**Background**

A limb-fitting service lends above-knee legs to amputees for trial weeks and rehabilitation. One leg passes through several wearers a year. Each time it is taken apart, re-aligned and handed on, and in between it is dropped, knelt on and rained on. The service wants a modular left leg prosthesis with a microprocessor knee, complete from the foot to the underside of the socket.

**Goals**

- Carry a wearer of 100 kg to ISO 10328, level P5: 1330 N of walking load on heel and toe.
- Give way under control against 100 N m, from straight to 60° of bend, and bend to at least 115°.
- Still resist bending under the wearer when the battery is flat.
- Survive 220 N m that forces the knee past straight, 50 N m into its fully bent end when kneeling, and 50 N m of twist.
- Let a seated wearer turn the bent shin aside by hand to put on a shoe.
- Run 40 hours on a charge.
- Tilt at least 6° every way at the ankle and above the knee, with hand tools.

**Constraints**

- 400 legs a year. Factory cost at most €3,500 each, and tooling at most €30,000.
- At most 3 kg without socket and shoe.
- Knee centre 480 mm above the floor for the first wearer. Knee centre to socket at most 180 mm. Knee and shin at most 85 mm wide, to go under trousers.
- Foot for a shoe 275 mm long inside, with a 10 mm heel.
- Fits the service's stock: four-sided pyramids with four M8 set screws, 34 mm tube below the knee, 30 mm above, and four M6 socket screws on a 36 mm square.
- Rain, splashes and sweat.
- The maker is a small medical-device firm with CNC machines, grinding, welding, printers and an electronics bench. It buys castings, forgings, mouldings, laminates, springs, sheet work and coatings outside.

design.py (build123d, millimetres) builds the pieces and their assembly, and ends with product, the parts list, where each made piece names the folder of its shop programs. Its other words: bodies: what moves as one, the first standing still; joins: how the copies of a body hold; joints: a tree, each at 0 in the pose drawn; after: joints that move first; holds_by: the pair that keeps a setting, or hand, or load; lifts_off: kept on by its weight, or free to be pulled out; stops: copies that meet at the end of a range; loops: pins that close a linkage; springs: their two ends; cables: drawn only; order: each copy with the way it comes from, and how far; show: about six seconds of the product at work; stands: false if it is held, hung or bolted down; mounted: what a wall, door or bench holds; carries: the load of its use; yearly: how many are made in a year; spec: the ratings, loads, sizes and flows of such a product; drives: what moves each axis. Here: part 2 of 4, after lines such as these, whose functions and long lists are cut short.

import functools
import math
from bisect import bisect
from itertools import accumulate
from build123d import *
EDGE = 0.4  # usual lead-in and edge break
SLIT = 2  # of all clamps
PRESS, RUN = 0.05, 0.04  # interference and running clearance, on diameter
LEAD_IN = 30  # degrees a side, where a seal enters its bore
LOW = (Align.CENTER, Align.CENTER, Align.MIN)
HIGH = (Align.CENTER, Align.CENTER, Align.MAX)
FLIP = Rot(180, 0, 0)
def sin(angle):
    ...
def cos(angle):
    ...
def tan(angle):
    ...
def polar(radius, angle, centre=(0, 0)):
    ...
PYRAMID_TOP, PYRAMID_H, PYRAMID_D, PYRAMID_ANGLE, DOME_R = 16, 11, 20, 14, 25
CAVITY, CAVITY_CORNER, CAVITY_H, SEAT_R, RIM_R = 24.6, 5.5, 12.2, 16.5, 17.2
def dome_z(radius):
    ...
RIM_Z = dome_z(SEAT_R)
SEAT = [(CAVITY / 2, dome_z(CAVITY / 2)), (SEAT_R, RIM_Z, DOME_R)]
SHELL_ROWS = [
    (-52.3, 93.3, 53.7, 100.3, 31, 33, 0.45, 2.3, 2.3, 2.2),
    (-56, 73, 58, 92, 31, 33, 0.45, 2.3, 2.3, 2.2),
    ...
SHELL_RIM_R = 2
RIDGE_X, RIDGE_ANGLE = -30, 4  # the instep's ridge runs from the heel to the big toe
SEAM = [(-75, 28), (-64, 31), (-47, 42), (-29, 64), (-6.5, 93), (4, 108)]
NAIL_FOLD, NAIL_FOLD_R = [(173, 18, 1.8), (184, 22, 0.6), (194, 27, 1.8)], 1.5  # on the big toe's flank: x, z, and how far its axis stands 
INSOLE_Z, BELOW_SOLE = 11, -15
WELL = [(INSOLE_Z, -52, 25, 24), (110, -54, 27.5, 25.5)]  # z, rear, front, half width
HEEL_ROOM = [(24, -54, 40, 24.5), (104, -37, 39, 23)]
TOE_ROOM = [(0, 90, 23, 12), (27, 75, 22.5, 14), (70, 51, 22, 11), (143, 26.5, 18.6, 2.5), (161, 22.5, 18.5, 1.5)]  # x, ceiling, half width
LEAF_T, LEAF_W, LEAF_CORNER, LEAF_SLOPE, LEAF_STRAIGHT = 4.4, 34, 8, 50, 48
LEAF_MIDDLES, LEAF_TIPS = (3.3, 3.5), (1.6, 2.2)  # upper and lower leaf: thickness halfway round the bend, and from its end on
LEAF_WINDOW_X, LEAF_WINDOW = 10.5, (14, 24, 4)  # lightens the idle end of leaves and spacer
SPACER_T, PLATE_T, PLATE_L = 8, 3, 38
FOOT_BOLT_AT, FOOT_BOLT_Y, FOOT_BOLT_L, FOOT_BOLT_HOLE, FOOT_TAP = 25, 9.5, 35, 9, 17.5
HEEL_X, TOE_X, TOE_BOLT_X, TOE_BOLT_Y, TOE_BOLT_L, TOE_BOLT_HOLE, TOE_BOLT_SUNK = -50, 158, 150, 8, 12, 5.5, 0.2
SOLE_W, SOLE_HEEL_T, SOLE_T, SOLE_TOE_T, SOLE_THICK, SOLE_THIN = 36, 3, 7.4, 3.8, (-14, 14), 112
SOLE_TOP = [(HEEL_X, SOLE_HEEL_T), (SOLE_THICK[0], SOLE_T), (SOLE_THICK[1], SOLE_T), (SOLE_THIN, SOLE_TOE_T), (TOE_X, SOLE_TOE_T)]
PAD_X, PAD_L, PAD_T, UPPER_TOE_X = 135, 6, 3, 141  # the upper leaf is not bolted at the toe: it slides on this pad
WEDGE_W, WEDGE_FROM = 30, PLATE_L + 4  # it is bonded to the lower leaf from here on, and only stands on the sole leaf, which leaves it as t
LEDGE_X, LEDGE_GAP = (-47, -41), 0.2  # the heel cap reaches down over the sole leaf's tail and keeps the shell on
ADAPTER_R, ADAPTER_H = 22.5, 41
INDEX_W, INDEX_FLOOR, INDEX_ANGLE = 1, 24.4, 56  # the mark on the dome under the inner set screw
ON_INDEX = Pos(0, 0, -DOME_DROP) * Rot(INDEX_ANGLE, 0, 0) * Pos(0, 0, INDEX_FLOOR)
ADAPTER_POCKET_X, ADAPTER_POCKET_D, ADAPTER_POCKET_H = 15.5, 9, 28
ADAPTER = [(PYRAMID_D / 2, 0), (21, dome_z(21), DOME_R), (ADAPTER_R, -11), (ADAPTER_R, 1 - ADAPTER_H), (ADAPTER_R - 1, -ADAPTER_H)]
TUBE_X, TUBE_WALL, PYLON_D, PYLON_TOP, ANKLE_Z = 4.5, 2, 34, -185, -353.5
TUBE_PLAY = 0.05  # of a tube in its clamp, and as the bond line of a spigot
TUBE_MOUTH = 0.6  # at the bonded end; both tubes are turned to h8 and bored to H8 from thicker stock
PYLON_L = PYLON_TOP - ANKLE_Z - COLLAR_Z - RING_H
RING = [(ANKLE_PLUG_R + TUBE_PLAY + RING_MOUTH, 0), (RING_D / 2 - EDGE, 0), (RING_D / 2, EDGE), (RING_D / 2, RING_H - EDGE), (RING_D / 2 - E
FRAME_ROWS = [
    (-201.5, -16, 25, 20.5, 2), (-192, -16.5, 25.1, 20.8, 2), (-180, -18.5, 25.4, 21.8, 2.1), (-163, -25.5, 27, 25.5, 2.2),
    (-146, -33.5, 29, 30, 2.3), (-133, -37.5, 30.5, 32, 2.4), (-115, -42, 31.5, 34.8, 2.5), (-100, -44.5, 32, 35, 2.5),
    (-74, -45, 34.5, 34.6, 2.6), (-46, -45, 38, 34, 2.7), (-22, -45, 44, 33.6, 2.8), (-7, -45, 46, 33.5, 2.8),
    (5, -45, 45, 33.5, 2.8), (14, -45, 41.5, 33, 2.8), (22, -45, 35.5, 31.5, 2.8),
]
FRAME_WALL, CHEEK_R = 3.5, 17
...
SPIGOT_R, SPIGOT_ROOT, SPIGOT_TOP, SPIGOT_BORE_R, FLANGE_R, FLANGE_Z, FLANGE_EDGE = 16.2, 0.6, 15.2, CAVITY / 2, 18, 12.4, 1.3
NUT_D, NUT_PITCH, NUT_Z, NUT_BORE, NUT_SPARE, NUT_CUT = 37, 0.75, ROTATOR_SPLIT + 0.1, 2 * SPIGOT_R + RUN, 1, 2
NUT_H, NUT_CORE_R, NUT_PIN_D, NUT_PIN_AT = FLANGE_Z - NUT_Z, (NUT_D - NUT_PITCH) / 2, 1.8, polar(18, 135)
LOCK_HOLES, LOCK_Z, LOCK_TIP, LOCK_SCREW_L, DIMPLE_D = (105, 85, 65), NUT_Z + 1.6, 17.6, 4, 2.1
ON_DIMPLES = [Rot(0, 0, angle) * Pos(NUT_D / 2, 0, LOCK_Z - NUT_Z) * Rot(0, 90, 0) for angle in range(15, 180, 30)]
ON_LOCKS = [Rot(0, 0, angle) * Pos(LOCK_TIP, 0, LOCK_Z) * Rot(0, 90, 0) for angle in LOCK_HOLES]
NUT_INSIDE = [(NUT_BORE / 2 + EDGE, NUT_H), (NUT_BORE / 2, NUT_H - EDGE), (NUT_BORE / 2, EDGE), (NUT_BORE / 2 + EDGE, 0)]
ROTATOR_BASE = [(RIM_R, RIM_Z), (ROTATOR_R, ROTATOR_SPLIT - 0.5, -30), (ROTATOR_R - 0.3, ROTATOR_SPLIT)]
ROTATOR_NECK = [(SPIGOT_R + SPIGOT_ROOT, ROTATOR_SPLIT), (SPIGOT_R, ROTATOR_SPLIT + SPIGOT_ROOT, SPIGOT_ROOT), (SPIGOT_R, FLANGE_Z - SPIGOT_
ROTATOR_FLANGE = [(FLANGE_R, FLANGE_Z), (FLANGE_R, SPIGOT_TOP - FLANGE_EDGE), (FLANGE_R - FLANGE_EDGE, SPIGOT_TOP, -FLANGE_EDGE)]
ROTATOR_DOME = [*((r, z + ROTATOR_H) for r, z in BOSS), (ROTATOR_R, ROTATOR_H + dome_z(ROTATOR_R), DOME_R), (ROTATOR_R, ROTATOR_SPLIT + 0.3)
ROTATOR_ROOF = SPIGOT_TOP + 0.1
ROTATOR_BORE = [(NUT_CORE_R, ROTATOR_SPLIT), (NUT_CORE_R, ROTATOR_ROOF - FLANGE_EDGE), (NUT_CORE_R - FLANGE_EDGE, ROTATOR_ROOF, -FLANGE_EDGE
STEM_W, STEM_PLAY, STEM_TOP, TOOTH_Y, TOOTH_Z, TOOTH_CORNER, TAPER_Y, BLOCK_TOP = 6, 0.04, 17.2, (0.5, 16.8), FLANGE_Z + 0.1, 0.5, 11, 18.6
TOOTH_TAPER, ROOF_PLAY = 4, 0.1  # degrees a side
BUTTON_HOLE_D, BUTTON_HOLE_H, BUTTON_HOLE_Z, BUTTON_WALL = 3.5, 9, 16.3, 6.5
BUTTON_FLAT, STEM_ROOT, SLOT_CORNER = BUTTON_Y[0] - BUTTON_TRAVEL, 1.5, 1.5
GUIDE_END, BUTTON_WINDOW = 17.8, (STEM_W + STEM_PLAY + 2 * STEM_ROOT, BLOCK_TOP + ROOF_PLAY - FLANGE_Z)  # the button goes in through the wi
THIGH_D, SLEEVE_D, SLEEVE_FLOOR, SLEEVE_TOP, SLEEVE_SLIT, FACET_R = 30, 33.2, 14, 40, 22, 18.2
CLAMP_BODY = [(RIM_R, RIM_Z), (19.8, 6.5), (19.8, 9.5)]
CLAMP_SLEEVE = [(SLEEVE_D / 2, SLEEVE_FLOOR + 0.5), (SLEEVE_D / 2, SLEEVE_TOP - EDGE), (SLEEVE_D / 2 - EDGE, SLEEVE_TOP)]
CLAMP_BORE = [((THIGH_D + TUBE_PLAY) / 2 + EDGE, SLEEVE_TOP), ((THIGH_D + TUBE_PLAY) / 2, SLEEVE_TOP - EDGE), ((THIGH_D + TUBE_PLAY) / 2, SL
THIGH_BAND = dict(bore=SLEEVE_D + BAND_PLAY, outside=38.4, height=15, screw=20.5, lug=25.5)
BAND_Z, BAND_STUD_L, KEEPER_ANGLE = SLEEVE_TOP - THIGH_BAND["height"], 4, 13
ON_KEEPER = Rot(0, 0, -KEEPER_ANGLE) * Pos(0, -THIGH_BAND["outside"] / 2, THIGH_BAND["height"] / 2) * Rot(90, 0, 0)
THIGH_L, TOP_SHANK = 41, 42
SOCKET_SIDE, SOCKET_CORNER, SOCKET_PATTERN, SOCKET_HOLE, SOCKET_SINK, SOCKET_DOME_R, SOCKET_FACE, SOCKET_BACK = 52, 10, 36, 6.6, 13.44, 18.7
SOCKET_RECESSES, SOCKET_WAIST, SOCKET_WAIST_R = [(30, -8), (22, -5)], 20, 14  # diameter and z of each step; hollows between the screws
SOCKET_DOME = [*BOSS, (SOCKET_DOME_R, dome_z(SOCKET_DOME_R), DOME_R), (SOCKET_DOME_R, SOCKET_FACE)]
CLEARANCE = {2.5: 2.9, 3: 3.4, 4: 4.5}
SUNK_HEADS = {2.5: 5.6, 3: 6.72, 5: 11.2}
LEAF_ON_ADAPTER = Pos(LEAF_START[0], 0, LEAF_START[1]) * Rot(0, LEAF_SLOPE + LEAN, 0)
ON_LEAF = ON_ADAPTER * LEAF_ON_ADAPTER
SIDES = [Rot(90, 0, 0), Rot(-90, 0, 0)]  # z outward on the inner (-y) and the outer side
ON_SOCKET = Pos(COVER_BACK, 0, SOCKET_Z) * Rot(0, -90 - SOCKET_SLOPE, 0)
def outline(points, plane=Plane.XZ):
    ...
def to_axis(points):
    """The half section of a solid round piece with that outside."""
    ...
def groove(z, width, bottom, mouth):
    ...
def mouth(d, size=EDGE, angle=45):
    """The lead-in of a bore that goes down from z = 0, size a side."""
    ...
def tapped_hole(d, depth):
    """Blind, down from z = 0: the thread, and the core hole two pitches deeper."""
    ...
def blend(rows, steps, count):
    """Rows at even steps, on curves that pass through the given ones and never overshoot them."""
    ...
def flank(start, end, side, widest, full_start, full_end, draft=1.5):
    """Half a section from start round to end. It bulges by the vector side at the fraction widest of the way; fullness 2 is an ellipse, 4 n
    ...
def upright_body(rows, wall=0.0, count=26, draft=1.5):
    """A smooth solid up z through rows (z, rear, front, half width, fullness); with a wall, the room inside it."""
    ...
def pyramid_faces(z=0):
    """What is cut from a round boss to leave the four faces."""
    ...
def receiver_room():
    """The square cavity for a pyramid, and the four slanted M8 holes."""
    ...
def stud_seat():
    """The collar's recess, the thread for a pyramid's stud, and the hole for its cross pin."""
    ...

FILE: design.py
def make_clamp_adapter():
    with BuildPart() as adapter:
        revolve(outline([*SEAT, *CLAMP_BODY, *CLAMP_SLEEVE, *CLAMP_BORE, (CAVITY / 2, SLEEVE_FLOOR)]))
        add(receiver_room(), mode=Mode.SUBTRACT)
        with PolarLocations(FACET_R + 2, 4, start_angle=45):
            Box(4, SLEEVE_D, 2 * SLEEVE_FLOOR, mode=Mode.SUBTRACT)
        with BuildSketch(Plane.YZ):
            with Locations((0, SLEEVE_TOP)):
                SlotOverall(2 * SLEEVE_SLIT, SLIT, rotation=90)
        extrude(amount=-SLEEVE_D, mode=Mode.SUBTRACT)
        with Locations(Pos(0, 0, BAND_Z) * ON_KEEPER):
            Cylinder(1.5, SLEEVE_D / 2, align=HIGH, mode=Mode.SUBTRACT)
    return adapter.part


def socket_outline():
    with BuildSketch() as plan:
        RectangleRounded(SOCKET_SIDE, SOCKET_SIDE, SOCKET_CORNER)
        with PolarLocations(SOCKET_WAIST + SOCKET_WAIST_R, 4):
            Circle(SOCKET_WAIST_R, mode=Mode.SUBTRACT)
    return plan.sketch


def make_socket_plate():
    with BuildPart() as plate:
        revolve(to_axis(SOCKET_DOME))
        add(pyramid_faces(), mode=Mode.SUBTRACT)
        extrude(Pos(0, 0, SOCKET_BACK) * socket_outline(), amount=SOCKET_FACE - SOCKET_BACK)
        for d, z in SOCKET_RECESSES:
            with Locations((0, 0, SOCKET_BACK)):
                Cylinder(d / 2, z - SOCKET_BACK, align=LOW, mode=Mode.SUBTRACT)
        with Locations((0, 0, SOCKET_FACE)), GridLocations(SOCKET_PATTERN, SOCKET_PATTERN, 2, 2):
            CounterSinkHole(SOCKET_HOLE / 2, SOCKET_SINK / 2, SOCKET_FACE - SOCKET_BACK, counter_sink_angle=90)
    return plate.part


# ---------------------------------------------------------------- foot
def ridge(x, z):
    return Vector(x, (RIDGE_X - x) * tan(RIDGE_ANGLE), z)


@functools.cache
def shell_section(x0, z0, x1, z1, inner, outer, widest, full_inner, full_outer, full_top):
    sole, top = ridge(x0, z0), ridge(x1, z1)
    return Wire([flank(sole, top, Vector(0, -inner, 0), widest, full_inner, full_top), flank(top, sole, Vector(0, outer, 0), 1 - widest, full_top, full_outer)])


@functools.cache
def foot_skin():
    """The foot, and the rounded rim on its first section."""
    steps = [math.dist(a[:6], b[:6]) for a, b in zip(SHELL_ROWS, SHELL_ROWS[1:])]
    x0, z0, x1, z1, inner, outer, *rest = SHELL_ROWS[0]
    rim = [(SHELL_RIM_R * (1 - cos(angle)), SHELL_RIM_R * sin(angle)) for angle in range(0, 81, 20)]
    body = Solid.make_loft([shell_section(*row) for row in blend(SHELL_ROWS, steps, 36)])
    return body + Solid.make_loft([shell_section(x0 + inset, z0 + rise, x1 - inset, z1 + rise, inner - inset, outer - inset, *rest) for inset, rise in rim])


def heel_zone():
    """All that lies behind the seam."""
    with BuildPart() as zone:
        with BuildSketch(Plane.XZ):
            with BuildLine():
                Spline(*SEAM)
                Polyline(SEAM[-1], (SEAM[0][0], SEAM[-1][1]), SEAM[0])
            make_face()
        extrude(amount=50, both=True)
    return zone.part


def well(rows, corner):
    with BuildPart() as room:
        for z, rear, front, half in rows:
            with BuildSketch(Plane.XY.offset(z)), Locations(((rear + front) / 2, 0)):
                RectangleRounded(front - rear, 2 * half, half - corner)
        loft(ruled=True)
    return room.part


def toe_room():
    with BuildPart() as room:
        for x, ceiling, half, arch in TOE_ROOM:
            with BuildSketch(Plane.YZ.offset(x)) as section:
                with Locations((0, (ceiling + BELOW_SOLE) / 2)):
                    Rectangle(2 * half, ceiling - BELOW_SOLE)
                fillet(section.vertices().group_by(Axis.Y)[-1], arch)
        loft(ruled=True)
    return room.part


def foot_outside():
    """The shell before it is hollowed: flat under heel and ball."""
    with BuildPart() as foot:
        add(foot_skin())
        split(bisect_by=Plane.XY)
        add(heel_zone(), mode=Mode.SUBTRACT)
        hits = [(*foot_skin().find_intersection_points(Axis((x, -60, z), (0, 1, 0)))[0], off) for x, z, off in NAIL_FOLD]
        with BuildLine() as fold:
            ThreePointArc(*(spot + normal * off for spot, normal, off in hits))
        with BuildSketch(Plane(fold.line @ 0, z_dir=fold.line % 0)):
            Circle(NAIL_FOLD_R)
        sweep(mode=Mode.SUBTRACT)
    return foot.part


def make_foot_shell():
    """Self-skinning polyurethane, open behind the seam so that the leaves go in."""
    with BuildPart() as shell:
        add(foot_outside())
        for room in (well(WELL, 1), toe_room()):
            add(room, mode=Mode.SUBTRACT)
    return shell.part


def make_sole_insert():
    with BuildPart() as insert:
        add(foot_outside())
        add(toe_room(), mode=Mode.INTERSECT)
        split(bisect_by=Plane.XY.offset(INSOLE_Z), keep=Keep.BOTTOM)
    return insert.part


def heel_ledge():
    (x0, t0), (x1, t1) = SOLE_TOP[:2]
    rear, front = ((x, INSOLE_Z + LEDGE_GAP + t0 + (t1 - t0) * (x - x0) / (x1 - x0)) for x in LEDGE_X)
    top, back = HEEL_ROOM[-1][0], WELL[-1][1]
    with BuildPart() as ledge:
        extrude(outline([rear, front, (HEEL_ROOM[-1][1] - 1, top), (back, top), (back, SEAM[2][1])]), amount=LEAF_W, both=True)
        add(well(WELL, 1), mode=Mode.INTERSECT)
        add(foot_skin(), mode=Mode.INTERSECT)
    return ledge.part


def make_heel_cap():
    with BuildPart() as cap:
        add(foot_skin())
        add(heel_zone(), mode=Mode.INTERSECT)
        add(well(HEEL_ROOM, 4), mode=Mode.SUBTRACT)
        add(heel_ledge())
    return cap.part


def make_foot_adapter():
    with BuildPart() as adapter:
        revolve(to_axis(ADAPTER))
        add(stud_seat(), mode=Mode.SUBTRACT)
        with Locations(ON_INDEX):
            Box(INDEX_W, DOME_R, INDEX_W + 1, align=LOW, mode=Mode.SUBTRACT)
        with Locations((ADAPTER_POCKET_X, 0, -ADAPTER_H)):
            Cylinder(ADAPTER_POCKET_D / 2, ADAPTER_POCKET_H, align=LOW, mode=Mode.SUBTRACT)
        split(bisect_by=Plane(LEAF_ON_ADAPTER))
        with Locations(*(LEAF_ON_ADAPTER * Pos(FOOT_BOLT_AT, way * FOOT_BOLT_Y) * FLIP for way in (1, -1))):
            add(tapped_hole(8, FOOT_TAP), mode=Mode.SUBTRACT)
    return adapter.part


def leaf_sizes(layer):
    """Upper leaf 0, lower leaf 1: the place of its top end, the bend radius of its underside, and the lengths from the bend to the toe bolts and to the tip."""
    place = ON_LEAF * Pos(0, 0, -layer * (LEAF_T + SPACER_T))
    start = (place * Pos(LEAF_STRAIGHT, 0, -LEAF_T)).position
    radius = (start.Z - INSOLE_Z - SOLE_TOE_T - (0 if layer else LEAF_TIPS[1] + PAD_T)) / (1 - cos(LEAF_SLOPE))
    level_from = start.X + radius * sin(LEAF_SLOPE)
    return place, radius, TOE_BOLT_X - level_from, (TOE_X if layer else UPPER_TOE_X) - level_from


def on_toe(layer):
    """On the underside of a leaf, where its bend ends."""
    radius = leaf_sizes(layer)[1]
    return Pos(LEAF_STRAIGHT, 0, radius - LEAF_T) * Rot(0, -LEAF_SLOPE, 0) * Pos(0, 0, -radius)


def leaf_faces(layer):
    """The upper face from the top end to the tip, and the underside back again."""
    _, radius, _, tip = leaf_sizes(layer)
    thin, root = LEAF_TIPS[layer], (LEAF_STRAIGHT, 0)
    a, b, c, d = (((p := (on_toe(layer) * Pos(x, 0, z)).position).X, p.Z) for x, z in ((0, thin), (tip, thin), (tip, 0), (0, 0)))
    halfway = polar(radius - LEAF_MIDDLES[layer], LEAF_SLOPE / 2 - 90, (LEAF_STRAIGHT, radius - LEAF_T))
    return [(0, 0), root, (*a, -Edge.make_three_point_arc(root, halfway, a).radius), b], [c, d, (LEAF_STRAIGHT, -LEAF_T, radius), (0, -LEAF_T)]


def corners(way, radius, width):
    """What is cut from a strip to round its end at x = 0; it runs that way along x."""
    with BuildPart() as cut:
        with BuildSketch():
            Rectangle(2 * radius, width)
            with Locations((way * 2 * radius, 0)):
                RectangleRounded(4 * radius, width, radius, mode=Mode.SUBTRACT)
        extrude(amount=1.5 * LEAF_T, both=True)
    return cut.part


def leaf_window():
    with BuildSketch() as window, Locations((LEAF_WINDOW_X, 0)):
        RectangleRounded(*LEAF_WINDOW)
    return window.sketch


def leaf(layer):
    """Straight and thick under the adapter, rolled to the level of the sole and thin at the toe, where the lower leaf is bolted to the sole leaf."""
    _, _, bolts, tip = leaf_sizes(layer)
    upper, under = leaf_faces(layer)
    with BuildPart() as spring:
        extrude(outline(upper + under), amount=LEAF_W / 2, both=True)
        add(corners(1, LEAF_CORNER, LEAF_W), mode=Mode.SUBTRACT)
        extrude(leaf_window(), amount=-LEAF_T, mode=Mode.SUBTRACT)
        with Locations((FOOT_BOLT_AT, FOOT_BOLT_Y), (FOOT_BOLT_AT, -FOOT_BOLT_Y)):
            Hole(FOOT_BOLT_HOLE / 2, LEAF_T)
        with Locations(on_toe(layer) * Pos(tip, 0)):
            add(corners(-1, LEAF_CORNER, LEAF_W), mode=Mode.SUBTRACT)
        if layer:
            with Locations(*(on_toe(layer) * Pos(bolts, way * TOE_BOLT_Y) for way in (1, -1))):
                Hole(TOE_BOLT_HOLE / 2, LEAF_T)
    return spring.part


def make_upper_leaf():
    return leaf(0)


def make_lower_leaf():
    return leaf(1)


def sole_plan():
    with BuildSketch() as plan:
        with Locations(((HEEL_X + TOE_X) / 2, 0)):
            Rectangle(TOE_X - HEEL_X, SOLE_W)
        fillet(plan.vertices().group_by(Axis.X)[-1], LEAF_CORNER)
        fillet(plan.vertices().group_by(Axis.X)[0], 2 * LEAF_CORNER)
    return plan.sketch


def make_sole_leaf():
    """Thickest under the wedge, about which the heel bends it."""
    with BuildPart() as sole:
        extrude(sole_plan(), amount=SOLE_T)
        extrude(outline([*SOLE_TOP, (TOE_X, 0), (HEEL_X, 0)]), amount=SOLE_W, both=True, mode=Mode.INTERSECT)
        with Locations(*(Pos(TOE_BOLT_X, way * TOE_BOLT_Y) * FLIP for way in (1, -1))):
            CounterSinkHole(TOE_BOLT_HOLE / 2, SUNK_HEADS[5] / 2 + TOE_BOLT_SUNK, SOLE_T, counter_sink_angle=90)
    return sole.part


def bolt_plate(thickness):
    with BuildPart() as plate:
        with BuildSketch():
            RectangleRounded(PLATE_L, LEAF_W, LEAF_CORNER, align=(Align.MIN, Align.CENTER))
            with Locations((FOOT_BOLT_AT, FOOT_BOLT_Y), (FOOT_BOLT_AT, -FOOT_BOLT_Y)):
                Circle(FOOT_BOLT_HOLE / 2, mode=Mode.SUBTRACT)
        extrude(amount=thickness)
    return plate.part


def make_leaf_spacer():
    with BuildPart() as spacer:
        add(bolt_plate(SPACER_T))
        extrude(leaf_window(), amount=SPACER_T, mode=Mode.SUBTRACT)
    return spacer.part


def make_clamp_plate():
    return bolt_plate(PLATE_T)


def make_heel_wedge():
    """Rubber of 80 Shore A, between the thick part of the sole leaf and the lower leaf's root."""
    place, radius, _, _ = leaf_sizes(1)
    top, root, centre = (((p := (place * Pos(x, 0, z - LEAF_T)).position).X, p.Z) for x, z in ((WEDGE_FROM, 0), (LEAF_STRAIGHT, 0), (LEAF_STRAIGHT, radius)))
    (rear, front), floor = SOLE_THICK, INSOLE_Z + SOLE_T
    low = (front, centre[1] - math.sqrt(radius**2 - (front - centre[0]) ** 2))
    with BuildPart() as wedge:
        extrude(outline([(rear, floor), top, root, (*low, -radius), (front, floor)]), amount=WEDGE_W / 2, both=True)
    return wedge.part


# ---------------------------------------------------------------- tubes and clamps
def tube(outside, inside, length):
    with BuildPart() as part:
        with BuildSketch():
            Circle(outside / 2)
            Circle(inside / 2, mode=Mode.SUBTRACT)
        extrude(amount=length)
    return part.part


def sized_tube(d, length):
    """The bonded end is at z = 0; the other has a lead-in for its clamp."""
    inside = d / 2 - TUBE_WALL
    with BuildPart() as part:
        revolve(outline([(inside + TUBE_MOUTH, 0), (inside, TUBE_MOUTH), (inside, length), (d / 2 - EDGE, length), (d / 2, length - EDGE), (d / 2, 0)]))
    return part.part


def make_pylon():
    return sized_tube(PYLON_D, PYLON_L)


def make_thigh_tube():
    return sized_tube(THIGH_D, THIGH_L)


def make_pylon_ring():
    with BuildPart() as ring:
        revolve(outline(RING))
    return ring.part


def band_outline(outside, lug, **_):
    """A ring whose tangents run back to the lug."""
    touch = math.degrees(math.atan2(BAND_LUG, -lug) - math.acos(outside / 2 / math.hypot(lug, BAND_LUG)))
    with BuildSketch() as plan:
        add(outline([(-lug, BAND_LUG), polar(outside / 2, touch), (outside / 2, 0, outside / 2), (*polar(outside / 2, -touch), outside / 2), (-lug, -BAND_LUG)], Plane.XY))
        fillet(plan.vertices().group_by(Axis.X)[0], BAND_CORNER)
    return plan.sketch


def band(bore, outside, height, screw, lug):
    with BuildPart() as part:
        extrude(band_outline(outside, lug), amount=height, dir=(0, 0, 1))
        Hole(bore / 2)
        chamfer(part.edges().group_by(Axis.Z)[-1] + part.edges().group_by(Axis.Z)[0], EDGE)
        Box(2 * lug, SLIT, height, align=(Align.MAX, Align.CENTER, Align.MIN), mode=Mode.SUBTRACT)
        with Locations(Pos(-screw, 0, height / 2) * SIDES[1]):
            Cylinder(2.5, outside, mode=Mode.SUBTRACT)
            Cylinder(BAND_HOLE / 2, outside, align=LOW, mode=Mode.SUBTRACT)
            with Locations((0, 0, BAND_SCREW_Y)):
                Cylinder(BAND_CBORE / 2, outside, align=LOW, mode=Mode.SUBTRACT)
    return part.part


def make_pylon_band():
    return band(**PYLON_BAND)


def make_thigh_band():
    with BuildPart() as part:
        add(band(**THIGH_BAND))
        with Locations(ON_KEEPER):
            CounterSinkHole(CLEARANCE[3] / 2, SUNK_HEADS[3] / 2, BAND_STUD_L, counter_sink_angle=90)
    return part.part


# ---------------------------------------------------------------- shin frame and its covers
def teardrop(more=0.0):
    """The axis cap's outline, grown by more: two circles and the hollow blends between them."""
    big, small = CAP_R + CAP_BLEND, CAP_TAIL_R + CAP_BLEND
    x = (big**2 - small**2 + STOP_X**2) / (2 * STOP_X)
    a, b = math.degrees(math.acos(x / big)), math.degrees(math.acos((x - STOP_X) / small))
    head, tail, hollow = CAP_R + more, CAP_TAIL_R + more, CAP_BLEND - more
    return [(-head, 0, head), (*polar(head, a), head), (*polar(tail, b, (STOP_X, 0)), -hollow), (STOP_X + tail, 0, tail), (*polar(tail, -b, (STOP_X, 0)), tail), (*polar(head, -a), -hollow)]


@functools.cache
def frame_skin():
    return upright_body(FRAME_ROWS)


def frame_room(stock=0.0):
    """The core: the room inside the wall, less the bosses and ribs; with stock on the faces that are milled."""
    with BuildPart() as room:
        add(upright_body(FRAME_ROWS, FRAME_WALL))
        split(bisect_by=Plane.XY.offset(FLOOR_Z))
        for way, side in zip((-1, 1), SIDES):
            extrude(outline(teardrop(PAD_RIM), Plane.XZ.offset(-way * PAD_Y)), amount=8, dir=(0, way, 0), mode=Mode.SUBTRACT)
            extrude(outline([(way * y, z) for y, z in WAIST_BEAD], Plane.YZ.offset(WAIST_BEAD_X)), amount=30, dir=(-1, 0, 0), mode=Mode.SUBTRACT)
            for (x, z), y, radius in (((0, 0), BOSS_Y - stock, BOSS_R - stock * tan(4)), ((STOP_X, 0), STOP_BOSS_Y, STOP_BOSS_R), (PIVOT_B, TRUNNION_BOSS_Y, TRUNNION_BOSS_R)):
                with Locations(Pos(x, way * y, z) * side):
                    Cone(radius, radius + 16 * tan(4), 16, align=LOW, mode=Mode.SUBTRACT)
            with BuildSketch(Plane.YZ.offset(LUG_END)), Locations((way * (LUG_Y + 2 * LUG_SIZE), LUG_Z)):
                SlotCenterToCenter(4 * LUG_SIZE, LUG_SIZE)
            extrude(amount=-25, mode=Mode.SUBTRACT)
            for width, rib in ((WEB_W, [(WEB_Y, PIVOT_B[1]), (WEB_Y, WEB_TOP), (WEB_Y + 4, WEB_TOP + WEB_RUN_OUT), (WEB_Y + 8, PIVOT_B[1])]),
                               (GUSSET_W, [(GUSSET_Y, PIVOT_B[1]), (WEB_Y + 8, PIVOT_B[1]), (WEB_Y + 8, GUSSET_END), (GUSSET_Y, GUSSET_END)])):
                extrude(outline([(way * y, z) for y, z in rib], Plane.YZ.offset(PIVOT_B[0])), amount=width / 2, both=True, mode=Mode.SUBTRACT)
        extrude(outline(ANVIL), amount=ANVIL_HALF, both=True, mode=Mode.SUBTRACT)
        with Locations(Pos(GAUGE_X - stock, 0, GAUGE_Z) * Rot(0, 90, 0)):
            Cylinder(GAUGE_PAD_D / 2, 8, align=LOW, mode=Mode.SUBTRACT)
    return room.part


def trunnion_seat():
    """From the step outward: core, thread, and the cap's recess with its bevelled rim."""
    core, floor, bevel = (TRUNNION_HEAD_D - TRUNNION_PITCH) / 2, TRUNNION_HEAD_H, TRUNNION_HEAD_H + EDGE
    with BuildPart() as seat:
        revolve(to_axis([(core, 0), (core, TRUNNION_PLAIN), (TRUNNION_HEAD_D / 2, TRUNNION_PLAIN), (TRUNNION_HEAD_D / 2, floor), (TRUNNION_RECESS / 2, floor), (TRUNNION_RECESS / 2, bevel),
                         (TRUNNION_RECESS / 2 + TRUNNION_BEVEL, bevel + TRUNNION_BEVEL / tan(LEAD_IN))]))
    return seat.part


def neck_relief():
    """What is cut from the frame's end to leave the band's seat."""
    top, r = FRAME_ROWS[0][0] - NECK_END, NECK_D / 2
    with BuildPart() as cut:
        revolve(outline([(r, 0), (r, top), (r + NECK_BLEND, top + NECK_BLEND, NECK_BLEND), (r + NECK_BLEND, 0)]))
    return cut.part


def lead_slot():
    with BuildSketch() as slot:
        SlotOverall(*LEAD_SLOT)
    return slot.sketch

def make_shin_frame():
    with BuildPart() as frame:
        add(frame_skin())
        with Locations((TUBE_X, 0, NECK_END)):
            add(neck_relief(), mode=Mode.SUBTRACT)
            Cylinder(NECK_D / 2, FRAME_ROWS[0][0] - NECK_END, align=LOW)
        add(frame_room(), mode=Mode.SUBTRACT)
        extrude(outline(CUT_AWAY), amount=40, both=True, mode=Mode.SUBTRACT)
        extrude(outline([*WINDOW_EDGE, (WINDOW_EDGE[0][0], WINDOW_EDGE[-1][1])]), amount=40, both=True, mode=Mode.SUBTRACT)
        with BuildSketch(Plane.YZ.offset(WINDOW_EDGE[1][0])), Locations((0, RELIEF_Z)):
            RectangleRounded(RELIEF_W, RELIEF_H, RELIEF_CORNER, align=(Align.CENTER, Align.MAX))
        extrude(amount=-20, mode=Mode.SUBTRACT)
        with BuildSketch(), Locations((ANVIL_SEAT_X, 0)):
            SlotCenterToCenter(2 * ANVIL_SEAT_Y, ANVIL_SEAT_D, rotation=90)
        extrude(amount=2 * ANVIL_STOCK, mode=Mode.SUBTRACT)
        # clamp seat for 34 mm tube
        with Locations((TUBE_X, 0, NECK_END)):
            Cylinder(NECK_CORE / 2, FLOOR_Z + 1 - NECK_END, align=LOW, mode=Mode.SUBTRACT)
            Cylinder((PYLON_D + TUBE_PLAY) / 2, PYLON_TOP - NECK_END, align=LOW, mode=Mode.SUBTRACT)
            Cone(PYLON_D / 2 + EDGE + 0.2, PYLON_D / 2 - 0.2, EDGE + 0.4, align=LOW, mode=Mode.SUBTRACT)
        with BuildSketch(Plane.XZ), Locations((TUBE_X, NECK_END)):
            SlotOverall(2 * NECK_SLIT, SLIT, rotation=90)
        extrude(amount=-NECK_D, mode=Mode.SUBTRACT)
        # knee bearings, trunnions and stop pin, in line through both cheeks
        with Locations(SIDES[0]):
            Cylinder(NEEDLE_SEAT / 2, 80, mode=Mode.SUBTRACT)
            with Locations(PIVOT_B):
                Cylinder(TRUNNION_D / 2, 80, mode=Mode.SUBTRACT)
            with Locations((STOP_X, 0)):
                Cylinder(STOP_D / 2, 80, mode=Mode.SUBTRACT)
        extrude(ON_LEAD * lead_slot(), amount=RECESS_Y - BOSS_Y + 1, mode=Mode.SUBTRACT)
        for way, side in zip((-1, 1), SIDES):
            extrude(outline(teardrop(RECESS_GAP), Plane.XZ.offset(-way * RECESS_Y)), amount=5, dir=(0, way, 0), mode=Mode.SUBTRACT)
            with Locations(Pos(PIVOT_B[0], way * TRUNNION_Y, PIVOT_B[1]) * side):
                add(trunnion_seat(), mode=Mode.SUBTRACT)
            for x, d in ((0, NEEDLE_SEAT), (STOP_X, STOP_D)):
                with Locations(Pos(x, way * RECESS_Y) * side):
                    add(mouth(d), mode=Mode.SUBTRACT)
            with Locations(Pos(WINDOW_X, way * LUG_Y, LUG_Z) * Rot(0, -90, 0)):
                add(tapped_hole(3, LUG_TAP), mode=Mode.SUBTRACT)
    return frame.part


def flatted(d, flat):
    with BuildSketch() as plan:
        Circle(d / 2)
        split(bisect_by=Plane.YZ.offset(-flat))
    return plan.sketch


def make_axis_cap():
    with BuildPart() as cap:
        extrude(outline(teardrop(), Plane.XY), amount=CAP_H, dir=(0, 0, 1))
        fillet(cap.edges().group_by(Axis.Z)[-1], CAP_EDGE)
        extrude(flatted(CAP_ROOM_D, SENSOR_FLAT + (CAP_ROOM_D - SENSOR_D) / 2), amount=CAP_ROOM_H, mode=Mode.SUBTRACT)
        with Locations((0, 0, CAP_H)):
            Cylinder(CAP_DISH_D / 2, CAP_DISH_H, align=HIGH, mode=Mode.SUBTRACT)
            with Locations((STOP_X, 0)):
                CounterSinkHole(CLEARANCE[CAP_SCREW_D] / 2, SUNK_HEADS[CAP_SCREW_D] / 2, counter_sink_angle=90)
    return cap.part


def make_rear_cover():
    """Closes the service window; its tongue lies over the calf, and it carries the charging socket."""
    (x0, z0), (x1, z1), (x2, z2, radius), _ = WINDOW_EDGE
    tongue_root = (-35.4, z0 + (z1 - z0) * (-35.4 - x0) / (x1 - x0) - COVER_GAP)
    side_view = [(x0, COVER_TOP), (-38.4, COVER_TOP), tongue_root, (x1 - COVER_GAP / 2, z1 - COVER_GAP), (x2, z2 - 1, radius), (x2, COVER_END), (x0, COVER_END)]
    with BuildPart() as room:
        add(upright_body(COVER_ROWS, COVER_WALL, 6, 0))
        split(bisect_by=Plane.XY.offset(COVER_END + 7))
        with Locations(*(Pos(WINDOW_X, way * LUG_Y, LUG_Z) * Rot(0, 90, 0) for way in (1, -1))):
            Cylinder(LUG_SIZE / 2 + 0.3, 30, mode=Mode.SUBTRACT)
        with Locations(ON_SOCKET):
            Cylinder(SOCKET_D / 2 + 1.5, SOCKET_L, align=HIGH, mode=Mode.SUBTRACT)
    with BuildPart() as cover:
        add(upright_body(COVER_ROWS, 0, 6, 0))
        extrude(outline(side_view), amount=40, both=True, mode=Mode.INTERSECT)
        add(room.part, mode=Mode.SUBTRACT)
        with Locations(*((tongue_root[0], way * (COVER_TONGUE + 10), tongue_root[1]) for way in (1, -1))):
            Box(20, 20, 20, align=LOW, mode=Mode.SUBTRACT)
        with Locations(*(Pos(WINDOW_X - COVER_SEAT, way * LUG_Y, LUG_Z) * Rot(0, -90, 0) for way in (1, -1))):
            Cylinder(CLEARANCE[3] / 2, 10, mode=Mode.SUBTRACT)
            Cylinder(3.1, 10, align=LOW, mode=Mode.SUBTRACT)
        with Locations(ON_SOCKET):
            Cylinder(SOCKET_D / 2 + 0.1, 4 * SOCKET_L, mode=Mode.SUBTRACT)
    return cover.part


# ---------------------------------------------------------------- knee head and pins
def fork_slot(front):
    with BuildSketch() as slot, Locations((front, 0)):
        RectangleRounded(2 * HEAD_R, 2 * FORK_GAP, FORK_CORNER, align=(Align.MAX, Align.CENTER))
    return slot.sketch


def make_knee_head():
    x, z = HEAD_PYRAMID
    with BuildPart() as head:
        extrude(outline(HEAD), amount=HEAD_HALF, both=True)
        extrude(outline(NOSE), amount=NOSE_HALF, both=True)
        with Locations((FORK_ROOT, HEAD_HALF, 0), (FORK_ROOT, -HEAD_HALF, 0)):
            Box(HEAD_R, 2 * (HEAD_HALF - FORK_HALF), 2 * HEAD_R, align=(Align.MAX, Align.CENTER, Align.CENTER), mode=Mode.SUBTRACT)
        dome = to_axis([(PYRAMID_D / 2, 0), (HEAD_DOME_R, dome_z(HEAD_DOME_R), DOME_R), (HEAD_DOME_R, HEAD_TOP - z)])
        revolve(Pos(x, 0, z) * dome, Axis((x, 0, 0), (0, 0, 1)))
        # fork for the rod's eye, roofed by the dome
        extrude(Pos(0, 0, FORK_ROOF) * fork_slot(FORK_FLOOR), amount=-2 * HEAD_R, mode=Mode.SUBTRACT)
        extrude(fork_slot(FORK_NOTCH), amount=z, mode=Mode.SUBTRACT)
        with Locations((x, 0, z)):
            add(stud_seat(), mode=Mode.SUBTRACT)
        with Locations(SIDES[0]):
            Cylinder(SHAFT_D / 2, 2 * HEAD_R, mode=Mode.SUBTRACT)
            with Locations(PIVOT_C):
                Cylinder(PIN_D / 2, 2 * HEAD_R, mode=Mode.SUBTRACT)
        for way, side in zip((-1, 1), SIDES):
            with Locations(Pos(PIVOT_C[0], way * PIN_HALF, PIVOT_C[1]) * side):
                Cylinder(PIN_CBORE / 2, HEAD_HALF, align=LOW, mode=Mode.SUBTRACT)
                add(mouth(PIN_D), mode=Mode.SUBTRACT)
            with Locations(Pos(0, way * (HEAD_HALF - THRUST_POCKET)) * side):
                Cylinder(THRUST_D / 2, THRUST_T, align=LOW, mode=Mode.SUBTRACT)
                add(mouth(SHAFT_D), mode=Mode.SUBTRACT)
        with Locations(ON_SHAFT_SCREW):
            Cylinder(2.5, SHAFT_SCREW_MOUTH, align=LOW, mode=Mode.SUBTRACT)
    return head.part


def make_knee_shaft():
    with BuildPart() as shaft:
        Cylinder((SHAFT_D - SHAFT_PLAY) / 2, SHAFT_L)
        chamfer(shaft.edges().filter_by(GeomType.CIRCLE), SHAFT_LEAD)
        with Locations((0, 0, SHAFT_L / 2)):
            Hole(MAGNET_D / 2 + TUBE_PLAY, MAGNET_SEAT)
            Hole(SHAFT_BORE / 2)
        with Locations((0, 0, -SHAFT_L / 2)):
            Hole(SHAFT_HOLLOW / 2, SHAFT_HOLLOW_L)
        with Locations((SHAFT_FLAT, 0, -SHAFT_SCREW_Y)):
            Box(SHAFT_D, SHAFT_D, SHAFT_FLAT_L, align=(Align.MIN, Align.CENTER, Align.CENTER), mode=Mode.SUBTRACT)
    return shaft.part


def make_stop_pin():
    with BuildPart() as pin:
        Cylinder((STOP_D - RUN) / 2, STOP_L)
        chamfer(pin.edges().filter_by(GeomType.CIRCLE), EDGE)
        with Locations(*pin.faces().filter_by(Axis.Z)):
            add(tapped_hole(CAP_SCREW_D, STOP_TAP), mode=Mode.SUBTRACT)
    return pin.part


def make_stop_roller():
    with BuildPart() as roller:
        revolve(to_axis(ROLLER))
        Hole(STOP_D / 2)
        with Locations((0, 0, ROLLER_L)):
            add(mouth(STOP_D, ROLLER_LEAD), mode=Mode.SUBTRACT)
        with Locations(FLIP):
            add(mouth(STOP_D, 0.2), mode=Mode.SUBTRACT)
    return roller.part


def make_bumper():
    return tube(BUMPER_D, BUMPER_BORE, BUMPER_L)


def make_rod_pin():
    with BuildPart() as pin:
        revolve(to_axis(ROD_PIN))
        with Locations(Pos(0, 0, -2 * PIN_HALF) * FLIP):
            add(tapped_hole(5, PIN_TAP), mode=Mode.SUBTRACT)
        with BuildSketch(Plane.XY.offset(PIN_HEAD_H)):
            RegularPolygon(PIN_KEY / 2 + KEY_PLAY, 6, major_radius=False)
        extrude(amount=-PIN_SOCKET, mode=Mode.SUBTRACT)
        with Locations((0, 0, PIN_HEAD_H)):
            Hole(PIN_KEY / 2, PIN_PILOT)
    return pin.part


def make_trunnion():
    with BuildPart() as trunnion:
        revolve(to_axis(TRUNNION))
        with BuildSketch(Plane.XY.offset(TRUNNION_HEAD_H)):
            RegularPolygon(TRUNNION_KEY / 2 + KEY_PLAY, 6, major_radius=False)
        extrude(amount=-TRUNNION_SOCKET, mode=Mode.SUBTRACT)
        with Locations((0, 0, TRUNNION_HEAD_H)):
            Hole(TRUNNION_KEY / 2, TRUNNION_PILOT)
    return trunnion.part


def make_pivot_cap():
    with BuildPart() as cap:
        revolve(to_axis([*PIVOT_CAP, (0, PIVOT_CAP_H, -PIVOT_CAP_DOME)]))
        for sizes in PIVOT_CAP_GROOVES:
            revolve(groove(*sizes, PIVOT_CAP_D), mode=Mode.SUBTRACT)
    return cap.part


# ---------------------------------------------------------------- damper
def stadium(rear, front, half):
    with BuildSketch() as plan, Locations(((rear + front) / 2, 0)):
        SlotCenterToCenter(front - rear, 2 * half)
    return plan.sketch


def barrel_lobe(x, radius):
    """A round end at x, and the hollow blends that join it to the barrel."""
    big, small = CYL_HALF + CYL_BLEND, radius + CYL_BLEND
    across = (big**2 - small**2 + x**2) / (2 * x)
    a, b = math.degrees(math.acos(across / big)), math.degrees(math.acos((across - x) / small))
    return outline([(0, 0), polar(CYL_HALF, a), (*polar(radius, b, (x, 0)), -CYL_BLEND), (x + radius, 0, radius), (*polar(radius, -b, (x, 0)), radius), (*polar(CYL_HALF, -a), -CYL_BLEND)], Plane.XY)


def barrel_outline(lobe):
    with BuildSketch() as plan:
        Circle(CYL_HALF)
        add(barrel_lobe(RIB_X - RIB_HALF, RIB_HALF))
        if lobe:
            add(Rot(0, 0, 180) * barrel_lobe(-ACCU_X, LOBE_HALF))
    return plan.sketch


def block_outline():
    with BuildSketch() as plan, Locations((sum(BASE_X) / 2, 0)):
        RectangleRounded(BASE_X[1] - BASE_X[0], 2 * CYL_HALF, BASE_CORNER)
    return plan.sketch


def base_outline():
    """Of the cylinder's valve end and of its cover."""
    with BuildSketch() as plan:
        add(block_outline())
        add(stadium(ACCU_X, BASE_NOSE, BASE_HALF))
        fillet([v for v in plan.vertices() if abs(abs(v.Y) - BASE_HALF) < 0.01 and BASE_X[0] - 0.01 < v.X < BASE_X[1] + 0.01], BASE_CORNER)
    return plan.sketch


def make_cylinder():
    """Flexion: oil leaves by the sleeve's upper ports, which stand in the chamber. Extension: by the top port, the transfer bore and the sleeve's lower ports.
    The hollow spool drains to the valve cover's gallery, which feeds the accumulator and, through a check valve each, both sides of the piston."""
    with BuildPart() as body:
        for plan, low, high in ((base_outline(), CYL_END, BASE_TOP), (barrel_outline(True), BASE_TOP, LOBE_TOP), (barrel_outline(False), LOBE_TOP, CYL_TOP)):
            extrude(Pos(0, 0, low) * plan, amount=high - low)
        from_top = [(0, SPRING_ROOM, SPRING_FLOOR), (0, BORE, BORE_FLOOR), (0, REGISTER_D, REGISTER_END), (0, GLAND_D - GLAND_PITCH, GLAND_SEAT + STEP_H), (0, GLAND_D, GLAND_THREAD),
                    (TRANSFER_X, TRANSFER_D, CYL_END), (TRANSFER_X, 5, CYL_TOP - FILL_TAP), (ACCU_X, HOOD_SCREW_D, ACCU_ROOF)]
        for x, d, z in from_top:
            with Locations((x, 0, CYL_TOP)):
                Cylinder(d / 2, CYL_TOP - z, align=HIGH, mode=Mode.SUBTRACT)
        from_below = [((VALVE_X, 0), SLEEVE_SEATS[0], SLEEVE_STEP), ((VALVE_X, 0), SLEEVE_SEATS[1], SPRING_FLOOR), ((ACCU_X, 0), ACCU_D, ACCU_ROOF), ((CHECK_XS[0], 0), REFILL_D, SPRING_FLOOR),
                      *(((x, 0), CHECK_D, CYL_END + CHECK_L) for x in CHECK_XS), *((at, VALVE_PIN_SEAT, CYL_END + LID_DOWEL_HOLE) for at in LID_DOWELS)]
        for at, d, z in from_below:
            with Locations((*at, CYL_END)):
                Cylinder(d / 2, z - CYL_END, align=LOW, mode=Mode.SUBTRACT)
        # every seal enters over a cone
        for place, d in ((Pos(0, 0, REGISTER_END), BORE), (Pos(0, 0, GLAND_SEAT + STEP_H), REGISTER_D), (Pos(VALVE_X, 0, SLEEVE_STEP) * FLIP, SLEEVE_SEATS[1]),
                         (Pos(VALVE_X, 0, CYL_END) * FLIP, SLEEVE_SEATS[0]), (Pos(ACCU_X, 0, CYL_END) * FLIP, ACCU_D)):
            with Locations(place):
                add(mouth(d, STEP, LEAD_IN), mode=Mode.SUBTRACT)
        with Locations(*(Pos(x, 0, CYL_END) * FLIP for x in CHECK_XS)):
            add(mouth(CHECK_D, 0.3), mode=Mode.SUBTRACT)
        for z, face in ((EXTEND_Z, BASE_NOSE + BASE_HALF), (TOP_PORT_Z, RIB_X)):
            with Locations(Pos(face, 0, z) * Rot(0, 90, 0)):
                Cylinder(FEED_D / 2, face - VALVE_X, align=HIGH, mode=Mode.SUBTRACT)
                Cylinder(CROSS_PLUG_D / 2, face - RIB_X + CROSS_PLUG_L, align=HIGH, mode=Mode.SUBTRACT)
        with Locations(Pos(PROBE_AT) * Rot(0, 90, 0)):
            Cylinder(PROBE_D / 2 + TUBE_PLAY, 2 * PROBE_L, mode=Mode.SUBTRACT)
        with Locations(Pos(ACCU_X, 0, VENT_Z) * Rot(0, -90, 0)):
            Cylinder(VENT_D / 2, ACCU_D, align=LOW, mode=Mode.SUBTRACT)
        with Locations(*(Pos(0, way * CYL_HALF) * side for way, side in zip((-1, 1), SIDES))):
            Cylinder(BUSH_D / 2, BUSH_SEAT, align=HIGH, mode=Mode.SUBTRACT)
            add(mouth(BUSH_D), mode=Mode.SUBTRACT)
        with Locations(*(Pos(*at, CYL_END) * FLIP for at in LID_SCREWS)):
            add(tapped_hole(3, TAP_M3), mode=Mode.SUBTRACT)
    return body.part


def make_gland():
    with BuildPart() as gland:
        revolve(to_axis(GLAND))
        revolve(groove(*GLAND_GROOVE, GLAND_D), mode=Mode.SUBTRACT)
        revolve(groove(*ROD_GROOVE, ROD_D), mode=Mode.SUBTRACT)
        with Locations((0, 0, GLAND_END)):
            Cylinder(BUSH_D / 2, GUIDE_L, align=LOW, mode=Mode.SUBTRACT)
        with Locations((0, 0, CYL_TOP)):
            Hole(GLAND_BORE / 2)
            Hole(WIPER_D / 2, WIPER_H)
            with Locations((GLAND_HOLE_X, 0), (-GLAND_HOLE_X, 0)):
                Hole(GLAND_HOLE_D / 2, GLAND_HOLE_H)
    return gland.part


def make_piston():
    with BuildPart() as piston:
        revolve(to_axis(PISTON))
        revolve(groove(*PISTON_GROOVE, BORE), mode=Mode.SUBTRACT)
        with Locations((0, 0, PISTON_TOP)):
            Hole(ROD_THREAD_D / 2)
        with Locations((0, 0, PISTON_END)):
            Cylinder(SPRING_ROOM / 2, PISTON_L - PISTON_CROWN, align=LOW, mode=Mode.SUBTRACT)
    return piston.part


def make_piston_rod():
    with BuildPart() as rod:
        revolve(to_axis([(r, z + ROD_L / 2) for r, z in ROD_STUBS] + [(r, -z - ROD_L / 2) for r, z in ROD_STUBS[::-1]]))
    return rod.part


def eye_outline():
    half, angle = EYE_SHANK_D / 2, math.degrees(math.acos((EYE_SHANK_D / 2 + EYE_BLEND) / (EYE_R + EYE_BLEND)))
    neck = (EYE_R + EYE_BLEND) * sin(angle)
    return [(-half, -EYE_SHANK), (-half, -neck), (*polar(EYE_R, 180 + angle), -EYE_BLEND), (0, EYE_R, EYE_R), (*polar(EYE_R, -angle), EYE_R), (half, -neck, -EYE_BLEND), (half, -EYE_SHANK)]


def make_rod_eye():
    with BuildPart() as eye:
        extrude(outline(eye_outline()), amount=EYE_W / 2, both=True)
        chamfer(eye.edges().filter_by(Plane.XZ).filter_by(lambda e: e.center().Z > 0.1 - EYE_SHANK), EDGE)
        with Locations(SIDES[0]):
            Cylinder(BUSH_D / 2, EYE_W, mode=Mode.SUBTRACT)
        with Locations(Pos(0, 0, -EYE_SHANK) * FLIP):
            add(tapped_hole(ROD_THREAD_D, EYE_TAP), mode=Mode.SUBTRACT)
    return eye.part


def make_valve_sleeve():
    """Two dogs at its lower end stand in the cover's gallery and clock it."""
    with BuildPart() as sleeve:
        revolve(outline(SLEEVE + SLEEVE_BORE))
        for sizes in (*SLEEVE_GROOVES, FEED_GROOVE):
            revolve(groove(*sizes, BORE), mode=Mode.SUBTRACT)
        with Locations(*(Pos(0, 0, z) * SIDES[0] for z in (FLEX_Z, EXTEND_Z))):
            Cylinder(PORT_D / 2, BORE, mode=Mode.SUBTRACT)
        with Locations(Pos(0, 0, BLEED_Z) * SIDES[0]):
            Cylinder(BLEED_D / 2, BORE, align=LOW, mode=Mode.SUBTRACT)
        with Locations(*((0, way * (GALLERY_W - RUN + SPOOL_D) / 2, CYL_END) for way in (1, -1))):
            Box(BORE, SPOOL_D, DOG_H, align=HIGH, mode=Mode.SUBTRACT)
    return sleeve.part


def metering_slit():
    """A crescent that is deepest on x and runs out to either side."""
    with BuildSketch(Plane.XY.offset(FLEX_Z)) as slit:
        Rectangle(SPOOL_D, SPOOL_D, align=(Align.MIN, Align.CENTER))
        with Locations((SPOOL_R - METER_H - METER_R, 0)):
            Circle(METER_R, mode=Mode.SUBTRACT)
    return slit.sketch


def make_valve_spool():
    with BuildPart() as spool:
        revolve(to_axis(SPOOL))
        for sizes in (SPOOL_GROOVE, NECK_GROOVE):
            revolve(groove(*sizes, BORE), mode=Mode.SUBTRACT)
        with Locations((0, 0, SPOOL_TOP)):
            Hole(SPOOL_HOLLOW / 2, SPOOL_TOP - SPOOL_FLOOR)
        for z, angle, d in SPOOL_HOLES:
            with Locations(Pos(0, 0, z) * Rot(0, 0, angle) * Rot(0, 90, 0)):
                Cylinder(d / 2, BORE, mode=Mode.SUBTRACT)
        for angle in (0, 180):
            extrude(Rot(0, 0, angle + FLEX_WINDOW - METER_LEAD) * metering_slit(), amount=METER_W / 2, both=True, mode=Mode.SUBTRACT)
            with Locations(Rot(0, 0, angle) * Pos(EXTEND_FLAT, 0, EXTEND_Z)):
                Box(SPOOL_D, BORE, EXTEND_W, align=(Align.MIN, Align.CENTER, Align.CENTER), mode=Mode.SUBTRACT)
        with Locations((SPOOL_FLAT, 0, HUB_TOP - HUB_FLANGE / 2)):
            Box(SPOOL_D, SPOOL_D, SPOOL_D, align=(Align.MIN, Align.CENTER, Align.MAX), mode=Mode.SUBTRACT)
    return spool.part


def stop_slot():
    """As long as lets the hub's pin go from shut to open."""
    spare = math.degrees((VALVE_SLOT_W - VALVE_PIN_D) / 2 / VALVE_PIN_R)
    with BuildLine() as path:
        CenterArc((VALVE_X, 0), VALVE_PIN_R, VALVE_PIN_ANGLE - spare, 2 * spare - VALVE_OPEN)
    with BuildSketch() as slot:
        SlotArc(path.wire(), VALVE_SLOT_W)
    return slot.sketch


def make_valve_cover():
    """Shuts in the sleeve, the check valves and the accumulator, and joins them by its gallery."""
    width, depth = LID_GROOVE
    with BuildPart() as cover:
        extrude(Pos(0, 0, LID_END) * base_outline(), amount=LID_T)
        extrude(Pos(0, 0, CYL_END) * stadium(ACCU_X, CHECK_XS[1], GALLERY_W / 2), amount=-GALLERY_H, mode=Mode.SUBTRACT)
        with BuildSketch(Plane.XY.offset(CYL_END)):
            add(stadium(ACCU_X, BASE_NOSE, LID_SEAL_R + width / 2))
            add(stadium(ACCU_X, BASE_NOSE, LID_SEAL_R - width / 2), mode=Mode.SUBTRACT)
        extrude(amount=-depth, mode=Mode.SUBTRACT)
        with Locations((VALVE_X, 0, LID_END)):
            Cylinder(MOUNT_ROOM_R - RUN / 2, LID_BOSS_H, align=HIGH)
        extrude(Pos(0, 0, LID_END - LID_BOSS_H) * stop_slot(), amount=VALVE_SLOT_H, dir=(0, 0, 1), mode=Mode.SUBTRACT)
        with Locations((VALVE_X, 0, GALLERY_FLOOR)):
            Hole(SPOOL_STEM_BORE / 2)
            add(mouth(SPOOL_STEM_BORE, 0.25, LEAD_IN), mode=Mode.SUBTRACT)
        with Locations(*LID_SCREWS):
            Hole(CLEARANCE[3] / 2)
        with Locations(*((*at, CYL_END) for at in LID_DOWELS)):
            Hole((VALVE_PIN_D + TUBE_PLAY) / 2, GALLERY_H)
    return cover.part


def make_valve_hub():
    """Held on the spool's flat by a set screw; the motor's shaft stands in its slot."""
    with BuildPart() as hub:
        revolve(to_axis(HUB))
        with Locations((0, 0, HUB_TOP)):
            Hole(SPOOL_STEM_D / 2 + RUN / 2, HUB_TOP - HUB_BORE_END)
        with Locations(polar(VALVE_PIN_R, VALVE_PIN_ANGLE)):
            Hole(VALVE_PIN_SEAT / 2)
        with Locations((0, 0, HUB_END)):
            Box(MOTOR_FLATS + RUN, 2 * HUB_R, HUB_SLOT_H, align=LOW, mode=Mode.SUBTRACT)
        with Locations(ON_HUB_SCREW):
            Cylinder(1, HUB_DRUM_R, align=LOW, mode=Mode.SUBTRACT)
    return hub.part

def return_coil():
    """The return spring's centre line: leg, left-hand coil, leg."""
    with BuildLine() as path:
        coil = add(Rot(0, 0, RETURN_FROM) * Helix(RETURN_PITCH, RETURN_TURNS * RETURN_PITCH, RETURN_R, (0, 0, RETURN_Z), lefthand=True, mode=Mode.PRIVATE)).edge()
        Line(coil @ 0 - (coil % 0) * RETURN_LEG, coil @ 0)
        Line(coil @ 1, coil @ 1 + (coil % 1) * RETURN_LEG)
    return path.wire()


def make_return_spring():
    path = return_coil()
    with BuildPart() as coil:
        with BuildSketch(Plane(path @ 0, z_dir=path % 0)):
            Circle(RETURN_WIRE / 2)
        sweep(path=path, is_frenet=True)
    return coil.part


def make_accumulator_piston():
    with BuildPart() as piston:
        revolve(to_axis(ACCU))
        revolve(groove(*ACCU_GROOVE, ACCU_D), mode=Mode.SUBTRACT)
        with Locations((0, 0, ACCU_L + ACCU_NOSE)):
            add(tapped_hole(3, ACCU_TAP), mode=Mode.SUBTRACT)
    return piston.part


def make_motor_plate():
    """A cup over the hub and the return spring, centred on the valve cover's boss; the motor's nose screws into its floor."""
    with BuildPart() as plate:
        extrude(Pos(0, 0, LID_END) * block_outline(), amount=-MOUNT_T)
        with Locations((VALVE_X, 0, LID_END)):
            Cylinder(MOUNT_R, LID_END - MOUNT_END, align=HIGH)
            Hole(MOUNT_ROOM_R, LID_END - MOUNT_FLOOR)
            Hole(MOTOR_NOSE_D / 2)
        with Locations(*LID_SCREWS):
            Hole(CLEARANCE[3] / 2)
        with Locations((VALVE_X, 0, MOTOR_SEAT)):
            Cylinder(MOTOR_ROOM_D / 2, MOTOR_SEAT - MOUNT_END, align=HIGH, mode=Mode.SUBTRACT)
        with Locations((*FIXED_PIN, MOUNT_FLOOR)):
            Hole(VALVE_PIN_SEAT / 2, FIXED_PIN_HOLE)
    return plate.part


def make_hood():
    """Covers the damper's head; its screw, in a well, holds it on the accumulator's lobe."""
    with BuildPart() as room:
        add(upright_body([(HOOD_ROWS[0][0] - 1, *HOOD_ROWS[0][1:]), *HOOD_ROWS[1:]], HOOD_WALL, 10, 0))
        split(bisect_by=Plane.XY.offset(CYL_TOP + 0.3), keep=Keep.BOTTOM)
        with Locations((ACCU_X, 0, LOBE_TOP)):
            Box(HOOD_WELL, HOOD_WELL + 2 * HOOD_WALL, CYL_TOP, align=LOW, mode=Mode.SUBTRACT)
            Box(2 * HOOD_WELL, HOOD_WELL + 2 * HOOD_WALL, CYL_TOP, align=(Align.MAX, Align.CENTER, Align.MIN), mode=Mode.SUBTRACT)
    with BuildPart() as hood:
        add(upright_body(HOOD_ROWS, 0, 10, 0))
        fillet(hood.faces().sort_by(Axis.Z)[-1].edges(), HOOD_EDGE)
        add(room.part, mode=Mode.SUBTRACT)
        split(bisect_by=Plane.YZ.offset(HOOD_FRONT), keep=Keep.BOTTOM)
        extrude(Pos(0, 0, CYL_TOP) * stadium(0, HOOD_SLOT, HOOD_SLOT / 2), amount=5, mode=Mode.SUBTRACT)
        with Locations(SIDES[0] * Pos(HOOD_VENT)):
            Hole(HOOD_VENT_D / 2)
        with Locations((ACCU_X, 0, LOBE_TOP + HOOD_SEAT)):
            Cylinder(CLEARANCE[HOOD_SCREW_D] / 2, HOOD_SEAT, align=HIGH, mode=Mode.SUBTRACT)
            Cylinder(HOOD_WELL / 2, CYL_TOP, align=LOW, mode=Mode.SUBTRACT)
            with Locations((HOOD_WELL / 2, 0)):
                Box(HOOD_WELL, HOOD_WELL, CYL_TOP + 0.3 - LOBE_TOP - HOOD_SEAT, align=LOW, mode=Mode.SUBTRACT)
    return hood.part


def case_outline(inset=0.0):
    """Seen from above; y runs from the damper's side to the frame's wall."""
    with BuildSketch() as plan:
        with Locations((0, CASE_T / 2)):
            Rectangle(CASE_W - 2 * inset, CASE_T - 2 * inset)
        for k, radius in zip((0, -1), CASE_CORNERS):
            fillet(plan.vertices().group_by(Axis.Y)[k], radius - inset)
    return plan.sketch


def make_case():
    with BuildPart() as case:
        extrude(case_outline(), amount=CASE_H)
        extrude(Pos(0, 0, CASE_WALL) * case_outline(CASE_WALL), amount=CASE_H, mode=Mode.SUBTRACT)
        with Locations(ON_VENT):
            Hole(CASE_VENT_D / 2, CASE_WALL)
    return case.part


def stopper():
    """Silicone, squeezed into a case's mouth."""
    with BuildPart() as part:
        extrude(case_outline(), amount=STOPPER_RIM)
        extrude(case_outline(CASE_WALL - STOPPER_SQUEEZE), amount=-STOPPER_DEEP)
    return part.part


def make_board_stopper():
    """Lies on the board's face under the sockets; the board's back is bedded on the case's wall in silicone."""
    with BuildPart() as part:
        add(stopper())
        split(bisect_by=Plane.XZ.offset(-CASE_WALL - BOARD_T), keep=Keep.BOTTOM)
    return part.part


def make_cell_stopper():
    """The lead is laid into its notch from the side, plug and all."""
    with BuildPart() as part:
        add(stopper())
        with BuildSketch():
            SlotCenterToCenter(2 * CELL_LEAD_Y, LEADS["cell"], rotation=90)
        extrude(amount=STOPPER_DEEP, both=True, mode=Mode.SUBTRACT)
    return part.part


def make_main_board():
    with BuildPart() as board:
        with BuildSketch() as plan:
            Rectangle(BOARD_W, TONGUE_Z, align=(Align.CENTER, Align.MIN))
            with Locations((TONGUE_X[0], TONGUE_Z)):
                Rectangle(TONGUE_X[1] - TONGUE_X[0], BOARD_H - TONGUE_Z, align=Align.MIN)
            fillet(plan.vertices(), BOARD_CORNER)
        extrude(amount=BOARD_T)
    return board.part


def make_angle_board():
    with BuildPart() as board:
        extrude(flatted(SENSOR_D, SENSOR_FLAT), amount=SENSOR_T)
    return board.part


def spring(wire, outer, fitted_length, **_):
    return tube(outer, outer - 2 * wire, fitted_length)


def make_extension_spring():
    return spring(**MAIN_SPRING)


def make_accumulator_spring():
    return spring(**ACCU_SPRING)


# ---------------------------------------------------------------- rotation adapter
def tooth_half(y):
    return STEM_W / 2 - (y - TAPER_Y) * tan(TOOTH_TAPER)


def notch_outline():
    half = [(tooth_half(y), -y) for y in (TAPER_Y - 2, FLANGE_R + 2.5)]
    return outline(half + [(-x, y) for x, y in half[::-1]], Plane.XY)


def tooth_outline():
    half = [(STEM_W / 2, -TOOTH_Y[0]), (STEM_W / 2, -TAPER_Y), (tooth_half(TOOTH_Y[1]), -TOOTH_Y[1])]
    with BuildSketch() as plan:
        add(outline(half + [(-x, y) for x, y in half[::-1]], Plane.XY))
        fillet([v for v in plan.vertices() if abs(v.Y + TAPER_Y) > 1], TOOTH_CORNER)
    return plan.sketch


def make_rotator_base():
    with BuildPart() as base:
        revolve(outline([*SEAT, *ROTATOR_BASE, *ROTATOR_NECK, *ROTATOR_FLANGE, (SPIGOT_BORE_R, SPIGOT_TOP)]))
        add(receiver_room(), mode=Mode.SUBTRACT)
        extrude(Pos(0, 0, FLANGE_Z) * notch_outline(), amount=SPIGOT_TOP, dir=(0, 0, 1), mode=Mode.SUBTRACT)
        with Locations((*NUT_PIN_AT, ROTATOR_SPLIT)):
            Cylinder(NUT_PIN_D / 2, ROTATOR_SPLIT - RIM_Z, align=HIGH, mode=Mode.SUBTRACT)
    return base.part


def make_rotator_ring():
    """One half; the two are cut from one ring and stay a pair."""
    with BuildPart() as ring:
        revolve(outline([*NUT_INSIDE, (NUT_D / 2, 0), (NUT_D / 2, NUT_H)]))
        with Locations(*ON_DIMPLES):
            Hole(DIMPLE_D / 2, NUT_D / 2 - LOCK_TIP)
        split(bisect_by=Plane.XZ.offset(-NUT_CUT / 2), keep=Keep.BOTTOM)
    return ring.part


def button_guide():
    with BuildSketch(Plane.XY.offset(BLOCK_TOP + ROOF_PLAY)) as plan, Locations((0, BUTTON_WALL)):
        RectangleRounded(STEM_W + STEM_PLAY, BUTTON_WALL + GUIDE_END, SLOT_CORNER, align=(Align.CENTER, Align.MAX))
    return plan.sketch


def button_window():
    with BuildSketch(Plane.XZ.offset(GUIDE_END - SLOT_CORNER)) as plan, Locations((0, FLANGE_Z)):
        RectangleRounded(*BUTTON_WINDOW, SLOT_CORNER, align=(Align.CENTER, Align.MIN))
    return plan.sketch


def make_rotator_cap():
    with BuildPart() as cap:
        revolve(outline([*ROTATOR_DOME, *ROTATOR_BORE, (0, ROTATOR_ROOF)]))
        with Locations((0, 0, ROTATOR_SPLIT)):
            Cylinder(NUT_D / 2, FLANGE_Z + NUT_SPARE - ROTATOR_SPLIT, align=LOW, mode=Mode.SUBTRACT)
        add(pyramid_faces(ROTATOR_H), mode=Mode.SUBTRACT)
        extrude(button_guide(), amount=-ROTATOR_H, mode=Mode.SUBTRACT)
        extrude(button_window(), amount=ROTATOR_R, mode=Mode.SUBTRACT)
        split(bisect_by=Plane.XZ.offset(BUTTON_FLAT), keep=Keep.BOTTOM)
        with Locations(*ON_LOCKS):
            Cylinder(1, ROTATOR_R, align=LOW, mode=Mode.SUBTRACT)
    return cap.part
